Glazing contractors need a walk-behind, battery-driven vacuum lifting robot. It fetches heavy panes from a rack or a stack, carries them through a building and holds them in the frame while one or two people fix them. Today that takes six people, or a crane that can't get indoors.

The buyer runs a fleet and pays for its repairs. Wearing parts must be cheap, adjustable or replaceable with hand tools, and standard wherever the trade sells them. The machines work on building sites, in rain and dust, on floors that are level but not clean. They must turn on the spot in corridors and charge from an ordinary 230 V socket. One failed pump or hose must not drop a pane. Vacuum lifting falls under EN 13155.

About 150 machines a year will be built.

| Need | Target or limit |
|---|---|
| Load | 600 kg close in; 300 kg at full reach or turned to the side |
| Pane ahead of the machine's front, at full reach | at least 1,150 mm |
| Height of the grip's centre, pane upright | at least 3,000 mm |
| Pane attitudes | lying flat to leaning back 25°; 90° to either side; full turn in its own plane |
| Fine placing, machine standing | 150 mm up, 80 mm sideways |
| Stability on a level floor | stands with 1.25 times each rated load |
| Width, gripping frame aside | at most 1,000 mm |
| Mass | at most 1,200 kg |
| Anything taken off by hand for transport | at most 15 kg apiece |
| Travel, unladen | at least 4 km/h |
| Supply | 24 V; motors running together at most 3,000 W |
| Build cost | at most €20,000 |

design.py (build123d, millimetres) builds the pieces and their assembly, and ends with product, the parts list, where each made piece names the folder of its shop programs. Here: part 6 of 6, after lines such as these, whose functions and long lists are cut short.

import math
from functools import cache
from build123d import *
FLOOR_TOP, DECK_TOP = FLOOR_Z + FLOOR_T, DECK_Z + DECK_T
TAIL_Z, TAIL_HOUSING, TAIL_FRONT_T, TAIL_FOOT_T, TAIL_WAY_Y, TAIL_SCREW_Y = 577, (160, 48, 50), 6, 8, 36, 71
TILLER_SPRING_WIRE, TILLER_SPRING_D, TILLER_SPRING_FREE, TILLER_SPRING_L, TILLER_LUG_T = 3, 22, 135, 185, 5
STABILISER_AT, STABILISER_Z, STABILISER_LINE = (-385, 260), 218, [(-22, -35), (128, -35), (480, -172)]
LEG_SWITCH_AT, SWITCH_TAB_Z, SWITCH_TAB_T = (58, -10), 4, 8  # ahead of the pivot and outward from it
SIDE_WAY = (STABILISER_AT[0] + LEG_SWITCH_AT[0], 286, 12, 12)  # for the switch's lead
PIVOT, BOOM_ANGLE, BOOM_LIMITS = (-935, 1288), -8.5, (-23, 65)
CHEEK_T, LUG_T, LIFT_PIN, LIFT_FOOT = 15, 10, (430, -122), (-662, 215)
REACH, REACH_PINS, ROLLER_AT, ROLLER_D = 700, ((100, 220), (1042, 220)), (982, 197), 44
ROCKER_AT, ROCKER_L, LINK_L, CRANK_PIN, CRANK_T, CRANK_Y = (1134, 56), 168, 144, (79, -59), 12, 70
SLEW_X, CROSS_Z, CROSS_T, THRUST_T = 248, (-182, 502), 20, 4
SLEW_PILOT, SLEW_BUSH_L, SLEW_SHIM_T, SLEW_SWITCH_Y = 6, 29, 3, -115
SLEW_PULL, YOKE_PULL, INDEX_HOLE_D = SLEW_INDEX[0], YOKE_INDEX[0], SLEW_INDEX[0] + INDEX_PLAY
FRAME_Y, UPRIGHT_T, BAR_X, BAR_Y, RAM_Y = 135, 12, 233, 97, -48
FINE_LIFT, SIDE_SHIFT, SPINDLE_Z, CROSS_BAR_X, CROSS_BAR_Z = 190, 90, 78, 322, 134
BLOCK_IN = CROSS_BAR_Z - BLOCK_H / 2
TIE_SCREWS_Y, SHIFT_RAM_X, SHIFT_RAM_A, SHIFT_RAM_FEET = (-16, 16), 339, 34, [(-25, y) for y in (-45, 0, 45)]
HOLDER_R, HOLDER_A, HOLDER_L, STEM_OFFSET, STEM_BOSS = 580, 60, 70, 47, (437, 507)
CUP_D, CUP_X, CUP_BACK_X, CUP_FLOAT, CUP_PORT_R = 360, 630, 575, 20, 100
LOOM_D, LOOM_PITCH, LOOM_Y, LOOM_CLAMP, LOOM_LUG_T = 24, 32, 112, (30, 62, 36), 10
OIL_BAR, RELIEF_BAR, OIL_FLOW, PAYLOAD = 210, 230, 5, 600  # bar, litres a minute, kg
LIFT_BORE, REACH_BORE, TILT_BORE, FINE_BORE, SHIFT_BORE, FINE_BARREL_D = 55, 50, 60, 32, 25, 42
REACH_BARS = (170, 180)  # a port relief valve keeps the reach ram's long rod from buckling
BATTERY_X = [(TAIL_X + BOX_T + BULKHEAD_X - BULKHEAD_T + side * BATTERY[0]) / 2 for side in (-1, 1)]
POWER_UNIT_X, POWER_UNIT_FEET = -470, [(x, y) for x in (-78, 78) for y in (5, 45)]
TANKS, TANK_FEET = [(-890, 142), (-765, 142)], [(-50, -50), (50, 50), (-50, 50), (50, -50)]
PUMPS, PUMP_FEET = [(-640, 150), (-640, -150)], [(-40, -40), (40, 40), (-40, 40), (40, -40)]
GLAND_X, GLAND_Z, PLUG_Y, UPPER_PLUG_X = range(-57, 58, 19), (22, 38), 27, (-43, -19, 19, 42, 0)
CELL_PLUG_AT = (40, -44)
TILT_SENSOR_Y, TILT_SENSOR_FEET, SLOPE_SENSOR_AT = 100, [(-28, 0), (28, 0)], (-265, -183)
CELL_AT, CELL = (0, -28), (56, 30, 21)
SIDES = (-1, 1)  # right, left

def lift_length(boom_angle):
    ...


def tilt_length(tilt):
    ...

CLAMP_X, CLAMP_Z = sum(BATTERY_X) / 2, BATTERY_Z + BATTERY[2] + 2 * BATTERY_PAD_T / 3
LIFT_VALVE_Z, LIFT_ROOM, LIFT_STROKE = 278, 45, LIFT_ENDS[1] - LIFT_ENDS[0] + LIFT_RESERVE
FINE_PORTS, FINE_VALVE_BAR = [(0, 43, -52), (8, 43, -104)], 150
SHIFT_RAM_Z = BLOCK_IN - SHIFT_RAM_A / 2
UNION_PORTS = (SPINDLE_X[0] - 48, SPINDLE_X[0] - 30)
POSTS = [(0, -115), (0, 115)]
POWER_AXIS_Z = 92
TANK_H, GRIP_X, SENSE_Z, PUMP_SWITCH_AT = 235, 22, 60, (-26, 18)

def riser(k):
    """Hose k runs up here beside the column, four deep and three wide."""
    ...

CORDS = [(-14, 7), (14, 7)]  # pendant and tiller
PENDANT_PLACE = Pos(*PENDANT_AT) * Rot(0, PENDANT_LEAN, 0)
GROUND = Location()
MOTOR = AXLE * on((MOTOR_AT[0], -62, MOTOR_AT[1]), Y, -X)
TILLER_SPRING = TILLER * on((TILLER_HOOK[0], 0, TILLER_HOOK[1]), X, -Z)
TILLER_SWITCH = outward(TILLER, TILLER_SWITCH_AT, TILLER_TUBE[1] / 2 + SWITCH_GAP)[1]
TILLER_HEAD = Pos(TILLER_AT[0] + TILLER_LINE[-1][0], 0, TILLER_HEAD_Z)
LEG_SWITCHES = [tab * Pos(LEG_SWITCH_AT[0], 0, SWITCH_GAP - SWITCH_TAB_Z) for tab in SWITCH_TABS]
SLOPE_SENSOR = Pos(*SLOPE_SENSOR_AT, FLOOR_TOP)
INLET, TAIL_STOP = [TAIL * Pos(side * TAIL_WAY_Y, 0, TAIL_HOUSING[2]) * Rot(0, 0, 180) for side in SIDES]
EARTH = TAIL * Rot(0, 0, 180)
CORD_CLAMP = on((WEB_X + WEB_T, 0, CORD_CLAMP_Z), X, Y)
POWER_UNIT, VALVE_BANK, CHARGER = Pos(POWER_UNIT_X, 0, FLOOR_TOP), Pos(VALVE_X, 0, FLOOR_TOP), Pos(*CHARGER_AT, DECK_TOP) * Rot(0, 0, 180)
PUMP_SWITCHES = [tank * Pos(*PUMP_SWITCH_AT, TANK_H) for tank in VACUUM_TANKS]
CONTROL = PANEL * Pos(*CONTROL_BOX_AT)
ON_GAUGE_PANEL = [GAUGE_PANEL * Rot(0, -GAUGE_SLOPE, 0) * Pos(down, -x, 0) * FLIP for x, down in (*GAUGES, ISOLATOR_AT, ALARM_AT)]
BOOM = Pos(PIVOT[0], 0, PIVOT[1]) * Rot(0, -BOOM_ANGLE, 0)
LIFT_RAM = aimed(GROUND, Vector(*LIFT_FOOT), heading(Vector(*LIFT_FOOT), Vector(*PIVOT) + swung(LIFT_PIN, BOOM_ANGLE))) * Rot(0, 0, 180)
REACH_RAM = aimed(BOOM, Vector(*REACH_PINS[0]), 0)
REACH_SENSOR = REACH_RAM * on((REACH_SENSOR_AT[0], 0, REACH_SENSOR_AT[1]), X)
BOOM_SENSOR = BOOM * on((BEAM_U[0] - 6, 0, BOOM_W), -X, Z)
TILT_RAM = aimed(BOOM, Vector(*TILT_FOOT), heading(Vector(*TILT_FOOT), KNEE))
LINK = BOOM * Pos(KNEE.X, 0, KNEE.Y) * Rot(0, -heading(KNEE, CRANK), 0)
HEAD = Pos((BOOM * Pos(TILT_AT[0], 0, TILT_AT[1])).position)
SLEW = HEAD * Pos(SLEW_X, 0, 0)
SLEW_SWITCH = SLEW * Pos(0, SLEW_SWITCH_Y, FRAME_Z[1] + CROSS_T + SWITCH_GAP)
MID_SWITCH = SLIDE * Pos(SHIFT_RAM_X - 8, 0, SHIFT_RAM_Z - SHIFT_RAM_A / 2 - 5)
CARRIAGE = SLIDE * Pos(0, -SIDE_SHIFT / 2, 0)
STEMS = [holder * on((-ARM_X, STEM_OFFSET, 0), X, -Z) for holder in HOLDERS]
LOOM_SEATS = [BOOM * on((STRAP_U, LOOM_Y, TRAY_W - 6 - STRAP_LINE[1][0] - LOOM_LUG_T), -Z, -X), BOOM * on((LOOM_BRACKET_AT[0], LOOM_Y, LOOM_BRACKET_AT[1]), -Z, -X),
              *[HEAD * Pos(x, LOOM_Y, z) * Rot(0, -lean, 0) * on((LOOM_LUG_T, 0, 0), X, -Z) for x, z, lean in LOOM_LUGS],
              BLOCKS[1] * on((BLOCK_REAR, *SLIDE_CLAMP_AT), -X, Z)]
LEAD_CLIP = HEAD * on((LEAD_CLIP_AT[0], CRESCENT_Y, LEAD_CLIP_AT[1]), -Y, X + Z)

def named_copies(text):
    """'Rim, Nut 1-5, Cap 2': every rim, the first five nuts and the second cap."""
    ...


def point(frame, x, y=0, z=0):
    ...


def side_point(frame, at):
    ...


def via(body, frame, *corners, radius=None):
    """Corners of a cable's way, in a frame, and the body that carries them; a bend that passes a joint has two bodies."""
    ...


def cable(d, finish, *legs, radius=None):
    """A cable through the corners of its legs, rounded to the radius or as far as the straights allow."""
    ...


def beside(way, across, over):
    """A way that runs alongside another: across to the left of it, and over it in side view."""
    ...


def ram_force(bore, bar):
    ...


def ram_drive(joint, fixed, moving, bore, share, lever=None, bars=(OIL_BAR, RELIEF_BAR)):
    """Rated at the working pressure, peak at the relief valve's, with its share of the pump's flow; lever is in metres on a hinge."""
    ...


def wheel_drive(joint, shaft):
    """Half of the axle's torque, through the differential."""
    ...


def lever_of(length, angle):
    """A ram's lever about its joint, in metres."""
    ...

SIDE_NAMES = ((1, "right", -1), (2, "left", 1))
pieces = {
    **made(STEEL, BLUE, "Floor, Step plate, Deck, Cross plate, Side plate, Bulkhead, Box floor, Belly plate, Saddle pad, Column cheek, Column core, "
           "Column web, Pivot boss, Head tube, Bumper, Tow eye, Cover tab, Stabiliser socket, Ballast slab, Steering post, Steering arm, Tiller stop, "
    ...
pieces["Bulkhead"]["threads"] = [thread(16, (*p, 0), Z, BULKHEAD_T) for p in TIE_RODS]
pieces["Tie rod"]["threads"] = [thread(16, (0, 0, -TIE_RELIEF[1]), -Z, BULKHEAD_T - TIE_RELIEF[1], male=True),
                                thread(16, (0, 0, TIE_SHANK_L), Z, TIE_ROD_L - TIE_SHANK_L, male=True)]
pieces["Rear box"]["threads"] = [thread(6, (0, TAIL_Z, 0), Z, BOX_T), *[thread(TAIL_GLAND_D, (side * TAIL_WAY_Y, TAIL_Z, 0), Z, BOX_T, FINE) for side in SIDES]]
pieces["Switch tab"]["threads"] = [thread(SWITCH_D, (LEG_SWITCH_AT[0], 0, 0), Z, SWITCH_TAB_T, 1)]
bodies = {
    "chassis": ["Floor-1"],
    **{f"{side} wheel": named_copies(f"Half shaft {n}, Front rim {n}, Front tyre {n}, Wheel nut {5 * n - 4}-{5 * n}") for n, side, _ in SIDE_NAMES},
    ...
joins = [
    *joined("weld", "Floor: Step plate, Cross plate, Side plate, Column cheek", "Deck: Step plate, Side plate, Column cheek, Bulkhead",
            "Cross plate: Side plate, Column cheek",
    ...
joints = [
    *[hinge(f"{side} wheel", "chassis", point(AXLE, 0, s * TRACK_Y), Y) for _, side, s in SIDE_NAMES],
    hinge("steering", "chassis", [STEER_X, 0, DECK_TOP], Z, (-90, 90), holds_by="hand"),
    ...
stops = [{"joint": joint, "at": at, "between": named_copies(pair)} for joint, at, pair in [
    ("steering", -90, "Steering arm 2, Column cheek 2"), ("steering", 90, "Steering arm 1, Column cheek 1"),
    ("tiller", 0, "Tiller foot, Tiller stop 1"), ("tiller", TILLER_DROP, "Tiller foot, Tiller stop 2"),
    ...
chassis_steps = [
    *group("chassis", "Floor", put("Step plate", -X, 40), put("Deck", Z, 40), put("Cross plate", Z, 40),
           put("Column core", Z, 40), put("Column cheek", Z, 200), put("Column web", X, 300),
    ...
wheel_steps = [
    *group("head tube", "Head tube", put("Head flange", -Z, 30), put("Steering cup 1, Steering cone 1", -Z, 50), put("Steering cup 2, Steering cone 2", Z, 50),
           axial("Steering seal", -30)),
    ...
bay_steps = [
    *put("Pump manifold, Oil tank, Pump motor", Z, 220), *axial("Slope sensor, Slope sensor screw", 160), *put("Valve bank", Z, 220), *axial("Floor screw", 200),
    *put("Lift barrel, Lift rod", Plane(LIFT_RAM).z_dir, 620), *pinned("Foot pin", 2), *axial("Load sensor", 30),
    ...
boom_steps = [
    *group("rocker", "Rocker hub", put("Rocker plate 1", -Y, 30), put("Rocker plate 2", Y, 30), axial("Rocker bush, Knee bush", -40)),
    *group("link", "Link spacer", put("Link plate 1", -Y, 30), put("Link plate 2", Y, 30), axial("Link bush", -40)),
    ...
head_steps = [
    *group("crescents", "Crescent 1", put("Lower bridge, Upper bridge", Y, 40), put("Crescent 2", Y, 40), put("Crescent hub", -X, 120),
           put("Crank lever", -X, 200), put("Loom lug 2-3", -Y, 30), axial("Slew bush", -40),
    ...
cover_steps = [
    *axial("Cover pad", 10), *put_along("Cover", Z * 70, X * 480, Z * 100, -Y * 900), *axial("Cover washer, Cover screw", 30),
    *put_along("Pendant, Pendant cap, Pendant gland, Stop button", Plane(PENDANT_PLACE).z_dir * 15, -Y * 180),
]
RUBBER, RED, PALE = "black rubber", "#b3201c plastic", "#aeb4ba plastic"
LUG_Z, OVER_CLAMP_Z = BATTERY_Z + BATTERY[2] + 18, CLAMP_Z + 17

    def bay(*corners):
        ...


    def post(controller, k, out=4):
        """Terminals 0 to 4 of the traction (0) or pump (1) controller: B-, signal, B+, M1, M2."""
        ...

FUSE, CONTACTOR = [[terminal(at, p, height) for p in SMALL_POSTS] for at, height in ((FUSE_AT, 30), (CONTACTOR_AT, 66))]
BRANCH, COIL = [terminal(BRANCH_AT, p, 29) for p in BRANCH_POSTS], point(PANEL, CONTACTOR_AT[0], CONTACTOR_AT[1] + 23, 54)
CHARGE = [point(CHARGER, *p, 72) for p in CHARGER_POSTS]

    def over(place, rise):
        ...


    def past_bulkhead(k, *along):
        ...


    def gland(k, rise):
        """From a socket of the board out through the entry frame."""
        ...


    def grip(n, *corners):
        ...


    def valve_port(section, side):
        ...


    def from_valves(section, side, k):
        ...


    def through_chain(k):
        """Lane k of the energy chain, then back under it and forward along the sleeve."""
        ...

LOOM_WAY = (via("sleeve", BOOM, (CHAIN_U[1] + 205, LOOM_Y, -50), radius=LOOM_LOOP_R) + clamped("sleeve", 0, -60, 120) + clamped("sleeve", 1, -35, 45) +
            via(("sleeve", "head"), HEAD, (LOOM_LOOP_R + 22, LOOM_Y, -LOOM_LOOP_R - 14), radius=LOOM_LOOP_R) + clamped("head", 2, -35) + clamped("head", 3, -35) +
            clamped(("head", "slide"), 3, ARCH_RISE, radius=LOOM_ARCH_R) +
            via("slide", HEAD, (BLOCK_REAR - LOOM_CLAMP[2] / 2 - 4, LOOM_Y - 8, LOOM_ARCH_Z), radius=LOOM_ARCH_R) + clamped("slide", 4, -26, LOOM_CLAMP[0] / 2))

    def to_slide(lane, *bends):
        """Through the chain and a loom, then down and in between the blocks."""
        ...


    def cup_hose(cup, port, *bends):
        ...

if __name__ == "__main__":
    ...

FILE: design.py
    # Supply: two 12 V 95 Ah batteries in series, 24 V, through the 160 A fuse and the isolator. Heavy cables are 25 mm2.
    #   No switch or contact lies in the battery box; the cables cross it unbroken, through sealed glands and a sealed grommet.
    # Charging: 230 V from the fused inlet to the charger, with the earth core on a screw of its own; 15 A from there through a 20 A fuse to the main fuse.
    #   While mains is on, the charger's interlock contact (entry 8) opens the feed of the contactor and the brake, so that nothing drives.
    # Drive rail, 24 V 200 A, behind the contactor: traction controller to the axle motor (75 A, 185 A peak), pump controller to the pump motor (120 A);
    #   the board lets only one of them run at a time.
    # Vacuum rails, 2 x 24 V 2.5 A, from the contactor's live side: each through a 7.5 A fuse and its reservoir's switch to its pump and back to B-, without the board.
    # Logic rail, 24 V 6 A, from there through a 15 A fuse to the logic board (entry 1), which makes its own 5 V. Every feed that leaves the board has a
    #   resettable fuse of its own: stop chain 3 A, contactor and brake 2.5 A, pendant 1.1 A, grip coils 1.1 A, alarm, tiller and three sensor cables 0.2 A.
    # Board outputs: contactor coil 0.6 A (entry 1); enable, full speed, throttle and pump demand (entry 2); ten valve coils 1.2 A, one section at a time,
    #   and the brake 1 A (entry 7); two grip and two release coils 0.4 A, pulsed (entry 5); alarm 0.05 A (entry 9).
    # Board inputs: pendant (entry 3); throttle, belly button and tiller switch (entry 4); vacuum switches and the grip valves' contacts (entry 5); tilt sensor,
    #   slew switch and mid switch (entry 6); boom sensor and reach sensor (entry 10); tail stop (entry 11); load sensor, slope sensor and leg switches (entry 12).
    # Load limit: the boom's angle, the reach and the tilt give the cups' place, and with the lift ram's pressure the load. The board allows 600 kg with
    #   the boom in, falling to 300 kg at full reach (540 to 480 kg m about the front axle), and 300 kg while the slew switch is open. Beyond that it sounds
    #   the alarm and allows only moves that draw the load in. The same three sensors stop the cups short of the wheels and the floor.
    #   Once the boom runs out, the board takes the cups' place with the fine lift up, and stops them 1600 ahead of the front axle.
    #   The pendant is set to four cups or eight. At four the board allows 300 kg; at eight it counts the extra four, 36 kg, as load once the boom runs out.
    #   The setting falls back to four at each start, as the board can't see which cups are on.
    #   The boom sensor ends lowering at -23 degrees, with the lift piston 10 off its stop. A pressure under 0.8 of the empty boom's own counts as overload,
    #   and allows only raising and drawing in.
    # Tipping limit: from the same sensors, the slope and the leg switches the board works out the centre of mass of robot and load, with the steering and
    #   the fine lift taken at their worst. It stops every move, travel too, that would leave less than 5 degrees to tipping forward, backward or sideways
    #   on top of the measured slope, and allows only moves that add to that margin. A leg that is out counts for no more than 3 kN at its roller.
    #   On a level floor and in any pose of the head, this lets the boom rise: legs in: to 30 degrees, and with a pane at the side to level;
    #   legs out, boom in: to 50, and to 40 with a pane at the side that leans back; legs out, full reach, 300 kg upright: to 65.
    # While the slew switch is open the side shift is locked out, and the fine lift runs only if the mid switch is made.
    # Travel: the controller creeps at 1 km/h with ramps of 0.3 m/s2 unless the board gives "full speed" (5 km/h, 1.4 m/s2), which it does only with the cups
    #   released, the boom in and under 15 degrees. Laden or not, it bars travel with less than a fifth of the weight on the braked front axle, and bars
    #   the boom from unloading that axle to less than three times the slope's pull. The upright tiller stops the drive and sets the brake.
    # Stop: each button has two contacts. The first ones lie in series in the feed of the valve coils and of the controllers' enable, so the rams stop at once
    #   and the drive ramps down; a relay on the same feed drops the contactor and sets the brake a second later. The second ones go to the board, which opens
    #   its own switches too, and stays off if the two chains differ. Vacuum and alarm stay live.
    # Vacuum: each pump keeps its reservoir between -0.70 and -0.78 bar. The grip valves are bistable. The pendant's grip key joins cups and reservoirs; a pulse
    #   on the release coils, which have their 24 V only through the two release keys in series, shuts the reservoirs and vents the cups until the next grip.
    #   Released, the pumps rest, the alarm is silent and the boom is free. Gripping, the alarm sounds and lifting is barred if a cup's side passes -0.60 bar.
    # Alarm: while a grip valve's contact is closed it sounds unless the processor holds it quiet, and from the 9 V cell if the 24 V fails.
    cables = [
        cable(9, RUBBER, bay(*[(x, POSTS[1][1], z) for x, z in ((BATTERY_X[0], LUG_Z), (CLAMP_X, OVER_CLAMP_Z), (BATTERY_X[1], LUG_Z))])),
        cable(9, RED, bay((BATTERY_X[1], POSTS[0][1], LUG_Z), *past_bulkhead(0, -1020, -944), FUSE[0])),
        cable(9, RUBBER, bay((BATTERY_X[0], POSTS[0][1], LUG_Z), (CLAMP_X, -135, OVER_CLAMP_Z), *past_bulkhead(1, -1020, -904), post(1, 0))),
        cable(9, RED, bay(FUSE[1], (-901, -101, 683), (-785, -103, 684))),
        cable(9, RED, bay((-785, -115, 666), (-785, -152, 620), CONTACTOR[1])),
        cable(9, RED, bay(CONTACTOR[0], (-845, -159, 545), post(1, 2))),
        *[cable(9, finish, bay(post(1, k, 0), post(1, k, out), post(0, k, out), post(0, k, 0))) for k, finish, out in ((0, RUBBER, 48), (2, RED, 60))],
        *[cable(9, finish, bay(post(0, k, 0), post(0, k, 36), (-540, -165, 490 + 10 * k - 30), (-330, -165, 470 + 10 * k - 30),
                               (-190, 73 - 20 * side, 440)), via("chassis", MOTOR, (side * 18, 110, 135), (side * 18, 72, 135)))
          for k, side, finish in ((3, 1, RED), (4, -1, RUBBER))],
        *[cable(9, finish, bay(post(1, k, 0), post(1, k, 40), (-760, -176, 495 + 12 * k), (POWER_UNIT_X + side * 18, -150, 495 + 12 * k),
                               (POWER_UNIT_X + side * 18, 170, 500)),
                via("chassis", POWER_UNIT, (side * 18, 170, POWER_AXIS_Z + 74))) for k, side, finish in ((3, 1, RED), (4, -1, RUBBER))],
        cable(7, RUBBER, via("chassis", INLET, (0, 0, -34), (0, 0, -112)),
              bay((-1255, -147, OVER_CLAMP_Z + 6), (-1090, -147, OVER_CLAMP_Z), *past_bulkhead(2, -1020, -910), over(CHARGE[2], 110), CHARGE[2]), radius=24),
        cable(7, RUBBER, via("chassis", TAIL_STOP, (0, 0, -36), (0, 0, -95)),
              bay((-1255, TAIL_WAY_Y, 590), (-1040, TAIL_WAY_Y, 590), *past_bulkhead(3, -1015, -925), (-925, -105, 660), (-770, -97, 660), (-755, -97, 690)),
              gland(10, 53)[::-1]),
        cable(3, RED, via("chassis", CONTROL, (CELL_AT[0] + CELL[0] / 2, CELL_AT[1], 40), (CELL_PLUG_AT[0], CELL_AT[1], 40), (*CELL_PLUG_AT, 40), (*CELL_PLUG_AT, GLAND_Z[0]))),
        cable(5, RUBBER, gland(7, 28), bay((-765, -160, 640), (-765, -180, 560), over(CHARGE[3], 60), CHARGE[3])),
        cable(5, RUBBER, gland(8, 36), bay((-760, -134, 668)), via("chassis", ON_GAUGE_PANEL[3], (0, 0, -48), (0, 0, -26))),
        cable(3, "#7fb530 plastic", via("chassis", INLET, (-6, 0, -34), (-6, 0, -47)), via("chassis", EARTH, (18, 0, 3))),
        cable(5, RED, bay(CHARGE[1], (-780, -190, 450), (-859, -190, 530), (-859, -160, 570), BRANCH[1])),
        cable(5, RED, bay(BRANCH[0], FUSE[1])),
        cable(5, RUBBER, bay(CHARGE[0], over(CHARGE[0], 63), (-729, -150, 480), post(0, 0))),
        cable(5, RED, bay(CONTACTOR[1], (-830, -175, 612), (-859, -160, 600), BRANCH[3])),
        cable(8, RUBBER, gland(0, 45), bay((-756, -150, 660), (-790, -140, 630), over(COIL, 22), COIL)),
        cable(4, RED, bay(over(COIL, 2), (-835, -132, 630), (-877, -150, 620), BRANCH[2])),
        cable(4, RUBBER, bay(over(COIL, 2), (-835, -140, 625), (-890, -160, 610), (-904, -160, 530), post(1, 0))),
        cable(6, RUBBER, gland(1, 40), bay((-723, -150, 677), (-707, -150, 540), post(0, 1))),
        cable(6, RUBBER, bay(post(0, 1, 0), post(0, 1, 26), post(1, 1, 26), post(1, 1, 0))),
        cable(7, RUBBER, gland(2, 60), bay((-750, -72, 700)), via("chassis", CORD_CLAMP, *[(CORDS[0][0], z, CORDS[0][1]) for z in (-55, 40)]),
              bay((-735, -62, 835), (-800, -110, 835)), via("chassis", PENDANT_PLACE, (0, 0, -60), (0, 0, -13))),
        # The tiller's cord lies in a loop between the steering arms, which pays out as the tiller drops
        cable(7, RUBBER, gland(3, 70), bay((-742, -55, 709)), via("chassis", CORD_CLAMP, *[(CORDS[1][0], z, CORDS[1][1]) for z in (-55, 60)]),
              bay((-730, 0, 860), (-735, 0, 905), (-803, 0, 905), (-803, 0, 1060)),
              via("steering", GROUND, (-950, 0, 1060), (-950, 0, 940), (-1130, 0, 940)), via("tiller", GROUND, (-1130, 0, 1025)),
              via("tiller", TILLER_HEAD, (70, 0, -60), (70, 0, 60), (41, 0, 60)), radius=25),
        cable(4, RUBBER, via("steering", TILLER_SWITCH, (0, 0, 50), (0, 0, 72)), via("steering", GROUND, (-1135, 50, 1000), (-1060, 0, 1000), (-1030, 0, 943))),
        cable(8, RUBBER, gland(4, 50), bay((-720, -60, 680), (-720, 85, 680), (-685, 150, 680)), grip(1, (58, 0, 31), (14, 0, 31))),
        cable(5, RUBBER, grip(1, (0, 14, 28), (0, 44, 28)), grip(0, (0, 44, 28), (0, 14, 28))),
        *[cable(5, RUBBER, grip(n, (0, 14, 40), (0, 32, 40), (-72, 32, SENSE_Z), (-72, 0, SENSE_Z), (-55, 0, SENSE_Z))) for n in (0, 1)],
        *[cable(5, RED, bay(BRANCH[4 + n], (BRANCH[4 + n][0], -146, 610), (BRANCH[4 + n][0], -112 + 7 * n, 680 - 4 * n), (-790, -104 + 7 * n, 680 - 4 * n),
                               (-758, -90, 708 + 8 * n), (-758, 128, 708 + 8 * n)),
                via("chassis", PUMP_SWITCHES[n], (0, 0, 100), (0, 0, 41))) for n in (0, 1)],
        cable(5, RED, via("chassis", PUMP_SWITCHES[1], (0, 10, 25), (0, 42, 25)), bay((-690, 200, 560), (-690, 195, 340), (-668, 173, 320))),
        cable(5, RED, via("chassis", PUMP_SWITCHES[0], (0, 10, 25), (0, 45, 25)),
              bay((-680, 206, 590), (-588, 195, 424), (-588, 95, 424), (-560, 70, 424), (-560, -70, 424), (-588, -95, 424), (-615, -95, 320), (-628, -116, 320))),
        cable(5, RUBBER, bay((-628, 116, 308), (-615, 95, 308), (-582, 95, 432), (-556, 70, 432), (-556, -70, 432), (-582, -95, 432), (-606, -95, 308), (-628, -116, 308))),
        cable(5, RUBBER, bay((-668, -173, 308), (-688, -190, 308), (-688, -190, 400), (-729, -165, 452), post(0, 0))),
        cable(6, RUBBER, gland(11, 78), bay((-560, -108, 700), (-380, -183, 530), (-365, -183, 300)), via("chassis", SLOPE_SENSOR, (-60, 0, 16), (-20, 0, 16))),
        cable(5, RUBBER, via("chassis", SLOPE_SENSOR, (-20, -12, 16), (-60, -12, 16)), bay((-355, -195, 300), (-368, -188, 535), (-470, -100, 575)),
              via("lift barrel", LIFT_RAM, (136, 0, LIFT_VALVE_Z + 18), (105, 0, LIFT_VALVE_Z + 18))),
        *[cable(4, RUBBER, via("chassis", switch, (0, 0, 50)), bay((SIDE_WAY[0], side * (STABILISER_AT[1] + LEG_SWITCH_AT[1]), SIDE_WAY[1]), (SIDE_WAY[0], side * 195, SIDE_WAY[1]),
                                                                   *[(SIDE_WAY[0], y, 268) for y in (160, -160) if side > 0]),
                via("chassis", SLOPE_SENSOR, (-42, 4 * side, 16), (-20, 4 * side, 16))) for side, switch in zip(SIDES, LEG_SWITCHES)],
        cable(9, RUBBER, gland(6, 65), bay((-560, -120, 690), (-400, -135, 480), (-340, -135, 396), (-340, 110, 393))),
        cable(7, RUBBER, bay((-337, -114, 378), (-337, -170, 378), (-213, -170, 420), (-213, -120, 392), (-213, 110, 392))),
        cable(5, RUBBER, bay((-213, 100, 392), (-213, 180, 400), (-120, 180, 340)), via("chassis", MOTOR, (20, 15, 208))),
        cable(6, RUBBER, gland(5, 70), bay((-728, -55, 718), (-728, 110, 718), (riser(10)[0], 110, 705), (*riser(10), 1030)),
              to_slide(8, (181, 76, -10), (290, 50, 30)), via("slide", MID_SWITCH, (0, 40, 2.5), (0, 15, 2.5)), radius=40),
        cable(5, RUBBER, via("head", LOOM_SEATS[3], (-16, LOOM_PITCH / 2, LOOM_CLAMP[2] / 2)), via("head", HEAD, (36, 140, 330)), via("head", LEAD_CLIP, (-40, 11, 5), (40, 11, 5)),
              via("head", HEAD, (180, 140, 525), (200, TILT_SENSOR_Y, 538), (SLEW_X - 20, TILT_SENSOR_Y, 538)), radius=40),
        cable(4, RUBBER, via("head", SLEW, (0, TILT_SENSOR_Y - 20, 536), (0, 55, 536), (45, 0, 560), (0, SLEW_SWITCH_Y + 40, 570)),
              via("head", SLEW_SWITCH, (0, 0, 73), (0, 0, 50))),
        *[cable(LOOM_D, RUBBER, beside(LOOM_WAY, side * LOOM_PITCH / 2, 0)) for side in SIDES],  # the spiral wrap
        cable(5, RUBBER, gland(9, 62), bay((-736, -55, 726), (-736, 110, 726), (riser(11)[0], 110, 716), (*riser(11), 1030)),
              via("boom", BOOM, (-150, 70, -150), (-150, 0, 40)), via("boom", BOOM_SENSOR, (0, 0, 60), (0, 0, 22))),
        cable(5, RUBBER, via("boom", BOOM_SENSOR, (20, 12, 14), (84, 12, 14)), via("boom", BOOM, (-20, 0, 176), (50, 0, 285)), via("boom", REACH_SENSOR, (0, 0, 44), (0, 0, 20))),

        # Oil: pressure and return, then a pair for each cylinder
        *[cable(11, RUBBER, via("chassis", POWER_UNIT, (x, 25, POWER_AXIS_Z + 84), (x, 25, 230 + side * -8)),
                via("chassis", VALVE_BANK, (-100 + side * -8, 185 + side * 8, 220), (side * 16, 185 + side * 8, 40), (side * 16, 132, 40)))
          for x, side in ((8, 1), (40, -1))],
        *[cable(10, RUBBER, valve_port(0, side), bay((-440, -100, 480 + side * 14)),
                via("lift barrel", LIFT_RAM, *[(46, y, LIFT_VALVE_Z + side * 18) for y in (-100, -28)])) for side in SIDES],
        cable(8, RUBBER, via("lift barrel", LIFT_RAM, (46, 18, LIFT_VALVE_Z + 38), (46, 18, 380), (25, 32, 460), (25, 32, 560), (34, 45, 630), (34, 45, 664))),
        *[cable(10, RUBBER, from_valves(1, side, k),
                via("boom", BOOM, (-135, 95 + 12 * n, -150), (-115, 95 + 12 * n, 130), (205 + side * 15, 95 + 12 * n, 257),
                    (205 + side * 15, 20, 257))) for n, (side, k) in enumerate(zip(SIDES, (3, 7)))],
        cable(10, "chrome", via("boom", REACH_RAM, (45, 0, 135), (46, 0, 287), (52, 0, 809))),
        *[cable(10, RUBBER, from_valves(2, side, k), through_chain(k), via("tilt barrel", TILT_RAM, *[(0, y, 430 + side * 15) for y in (-100 - 12 * k, -52)]),
                radius=40) for k, side in enumerate(SIDES)],
        cable(8, RUBBER, via("tilt barrel", TILT_RAM, (-16, -42, 450), (-57, -42, 450), (-57, 0, 505), (-57, 0, 549))),
        *[cable(8, RUBBER, from_valves(3, side, k), to_slide(lane, (186, 48, BLOCK_IN + z), (BAR_X + x, 48, BLOCK_IN + z), (BAR_X + x, RAM_Y + y, BLOCK_IN + z)), radius=40)
          for side, k, lane, (x, y, z) in zip(SIDES, (2, 4), (2, 4), FINE_PORTS)],
        *[cable(8, RUBBER, from_valves(4, side, k), to_slide(lane, *bends, (x, side * 22, SHIFT_RAM_Z - 5), (SHIFT_RAM_X - 23, side * 22, SHIFT_RAM_Z - 5)), radius=40)
          for side, k, lane, x, bends in ((-1, 5, 5, 282, ((186, 66, 36), (255, 58, 44))), (1, 6, 7, 290, ((176, 76, 22), (262, 70, 44))))],

        # Vacuum, two circuits: pump, reservoir, grip valve, gauge, rotary union, and two opposite cups each
        cable(8, PALE, bay((*PUMPS[0], FLOOR_TOP + 144), (*PUMPS[0], 650), (TANKS[1][0], 114, 650), (TANKS[1][0], 114, DECK_TOP + TANK_H + 20))),
        cable(8, PALE, bay((*PUMPS[1], FLOOR_TOP + 144), (*PUMPS[1], 450), (-570, -140, 460), (-570, -55, 590), (-712, -52, 600), (-712, 124, 665),
                           (TANKS[0][0], 120, 665), (TANKS[0][0], 114, DECK_TOP + TANK_H + 20))),
        *[cable(4, PALE, grip(n, (22, 0, SENSE_Z), (38, 0, SENSE_Z), (38, -12, 110)), bay((-745 + 8 * n, 95, 700), (-745 + 8 * n, -88, 700), (-820, -88, 700 - 30 * n)),
                via("chassis", ON_GAUGE_PANEL[n], (0, 0, -58), (0, 0, -36))) for n in (0, 1)],
        *[cable(10, RUBBER, grip(n, (0, 0, SENSE_Z + 20), (0, 0, SENSE_Z + 58)), bay((*riser(8 + n), 735), (*riser(8 + n), 1030)),
                to_slide(3 + 3 * n, (193, 58 + 14 * n, 0)),
                via("carriage", CARRIAGE, (UNION_PORTS[n], 95 + 14 * n, 0), (UNION_PORTS[n], 37, 0)), radius=40) for n in (0, 1)],
        cup_hose(1, 2, (-150, -68), (-330, 45), (-425, 215)),
        cup_hose(2, 1, (300, 35), (425, 120)),
        cup_hose(3, 0, (180, -70), (192, -260), (275, -345), (325, -400)),
        cup_hose(4, 3, (-125, -80), (-200, -165), (-300, -295), (-430, -345)),
    ]

    product = {
        "name": "Winlet 600 glazing robot",
        "yearly": 150,
        "pieces": pieces,
        "bodies": bodies,
        "joins": joins,
        "joints": joints,
        "stops": stops,
        "loops": [{"between": pair, "at": at, "axis": [0, 1, 0]} for pair, at in (
            (["lift rod", "boom"], side_point(BOOM, LIFT_PIN)), (["link", "head"], side_point(HEAD, CRANK_PIN)), (["tilt rod", "link"], point(LINK, 0)))],
        "couples": [{"follows": f"{side} ram roller", "drive": "telescope", "between": [f"Ram roller-{n}", "Roller track-1"], "friction": True}
                    for n, side, _ in SIDE_NAMES],
        "drives": [
            *[wheel_drive(f"{side} wheel", f"Half shaft-{n}") for n, side, _ in SIDE_NAMES],
            ram_drive("lift", "Lift barrel-1", "Lift rod-1", LIFT_BORE, 1, lever_of(lift_length, BOOM_ANGLE)),
            ram_drive("telescope", "Reach barrel-1", "Reach rod-1", REACH_BORE, 1, bars=REACH_BARS),
            ram_drive("tilt", "Tilt barrel-1", "Tilt rod-1", TILT_BORE, 0.5, lever_of(tilt_length, -BOOM_ANGLE)),
            ram_drive("fine lift", "Fine rod-1", "Fine barrel-1", FINE_BORE, 0.2),
            ram_drive("side shift", "Shift barrel-1", "Shift rod-1", SHIFT_BORE, 0.12)],
        # The load is 600 kg with the boom in, and 300 kg at full reach or to the side; only the greater is listed
        "tools": [{"on": "Spindle-1", "at": point(CARRIAGE, CUP_X), "payload_kg": PAYLOAD}],
        "carries": [{"on": named_copies("Cup plate"), "newtons": round(PAYLOAD * 9.81)}],
        "springs": [{"copy": f"Cup spring-{n}", "from": ["yoke", point(stem, 0, 0, STEM_BOSS[1])], "to": [f"cup {n}", point(stem, 0, 0, CUP_BACK_X)]}
                    for n, stem in enumerate(STEMS, 1)] +
                   [{"copy": "Tiller spring-1", "from": ["tiller", point(TILLER_SPRING, 0)], "to": ["steering", point(TILLER_SPRING, 0, 0, TILLER_SPRING_L)]}],
        "rolls": {"along": [1, 0, 0], "wheels": [[f"{side} {wheel}", f"{tyre}-{n}"]
                                                 for wheel, tyre in (("wheel", "Front tyre"), ("rear wheel", "Rear tyre")) for n, side, _ in SIDE_NAMES]},
        "cables": cables,
        "order": chassis_steps + wheel_steps + bay_steps + boom_steps + head_steps + cover_steps,
        "show": [
            {"move": {"tiller": 25, "steering": 20, "lift": -8, "tilt": 8}, "seconds": 0.6},
            {"move": {"roll": 400, "steering": 0}, "seconds": 0.9},
            {"move": {"lift": 50, "tilt": -50, "telescope": 300, "fine lift": 95, "side shift": 45, "yoke plunger": YOKE_PULL, "slew plunger": SLEW_PULL}, "seconds": 1.4},
            {"move": {"rotation": 90, "slew": 45}, "seconds": 1.1},
            {"move": {"slew": 0, "telescope": REACH}, "seconds": 1},
            {"move": {"fine lift": FINE_LIFT, "side shift": SIDE_SHIFT}, "seconds": 0.6},
            {"move": {"roll": 0, "tiller": 0, "lift": 0, "tilt": 0, "telescope": 0, "fine lift": 0, "side shift": 0, "rotation": 0}, "seconds": 1.4}],
        "spec": {"grams": 1150000, "volts": 24, "watts": 3000, "work": [
            {"drive": joint, "by": "fluid", "out": joint, "travel": travel, "newtons": round(load), "rated": round(ram_force(bore, OIL_BAR) * lever)}
            for joint, travel, load, bore, lever in (
                ("lift", BOOM_LIMITS[1] - BOOM_LIMITS[0], PAYLOAD * 9.81 * (point(CARRIAGE, CUP_X)[0] - PIVOT[0]), LIFT_BORE,
                 1000 * lever_of(lift_length, BOOM_ANGLE)),
                ("fine lift", FINE_LIFT, PAYLOAD * 9.81, FINE_BORE, 1))]},
    }
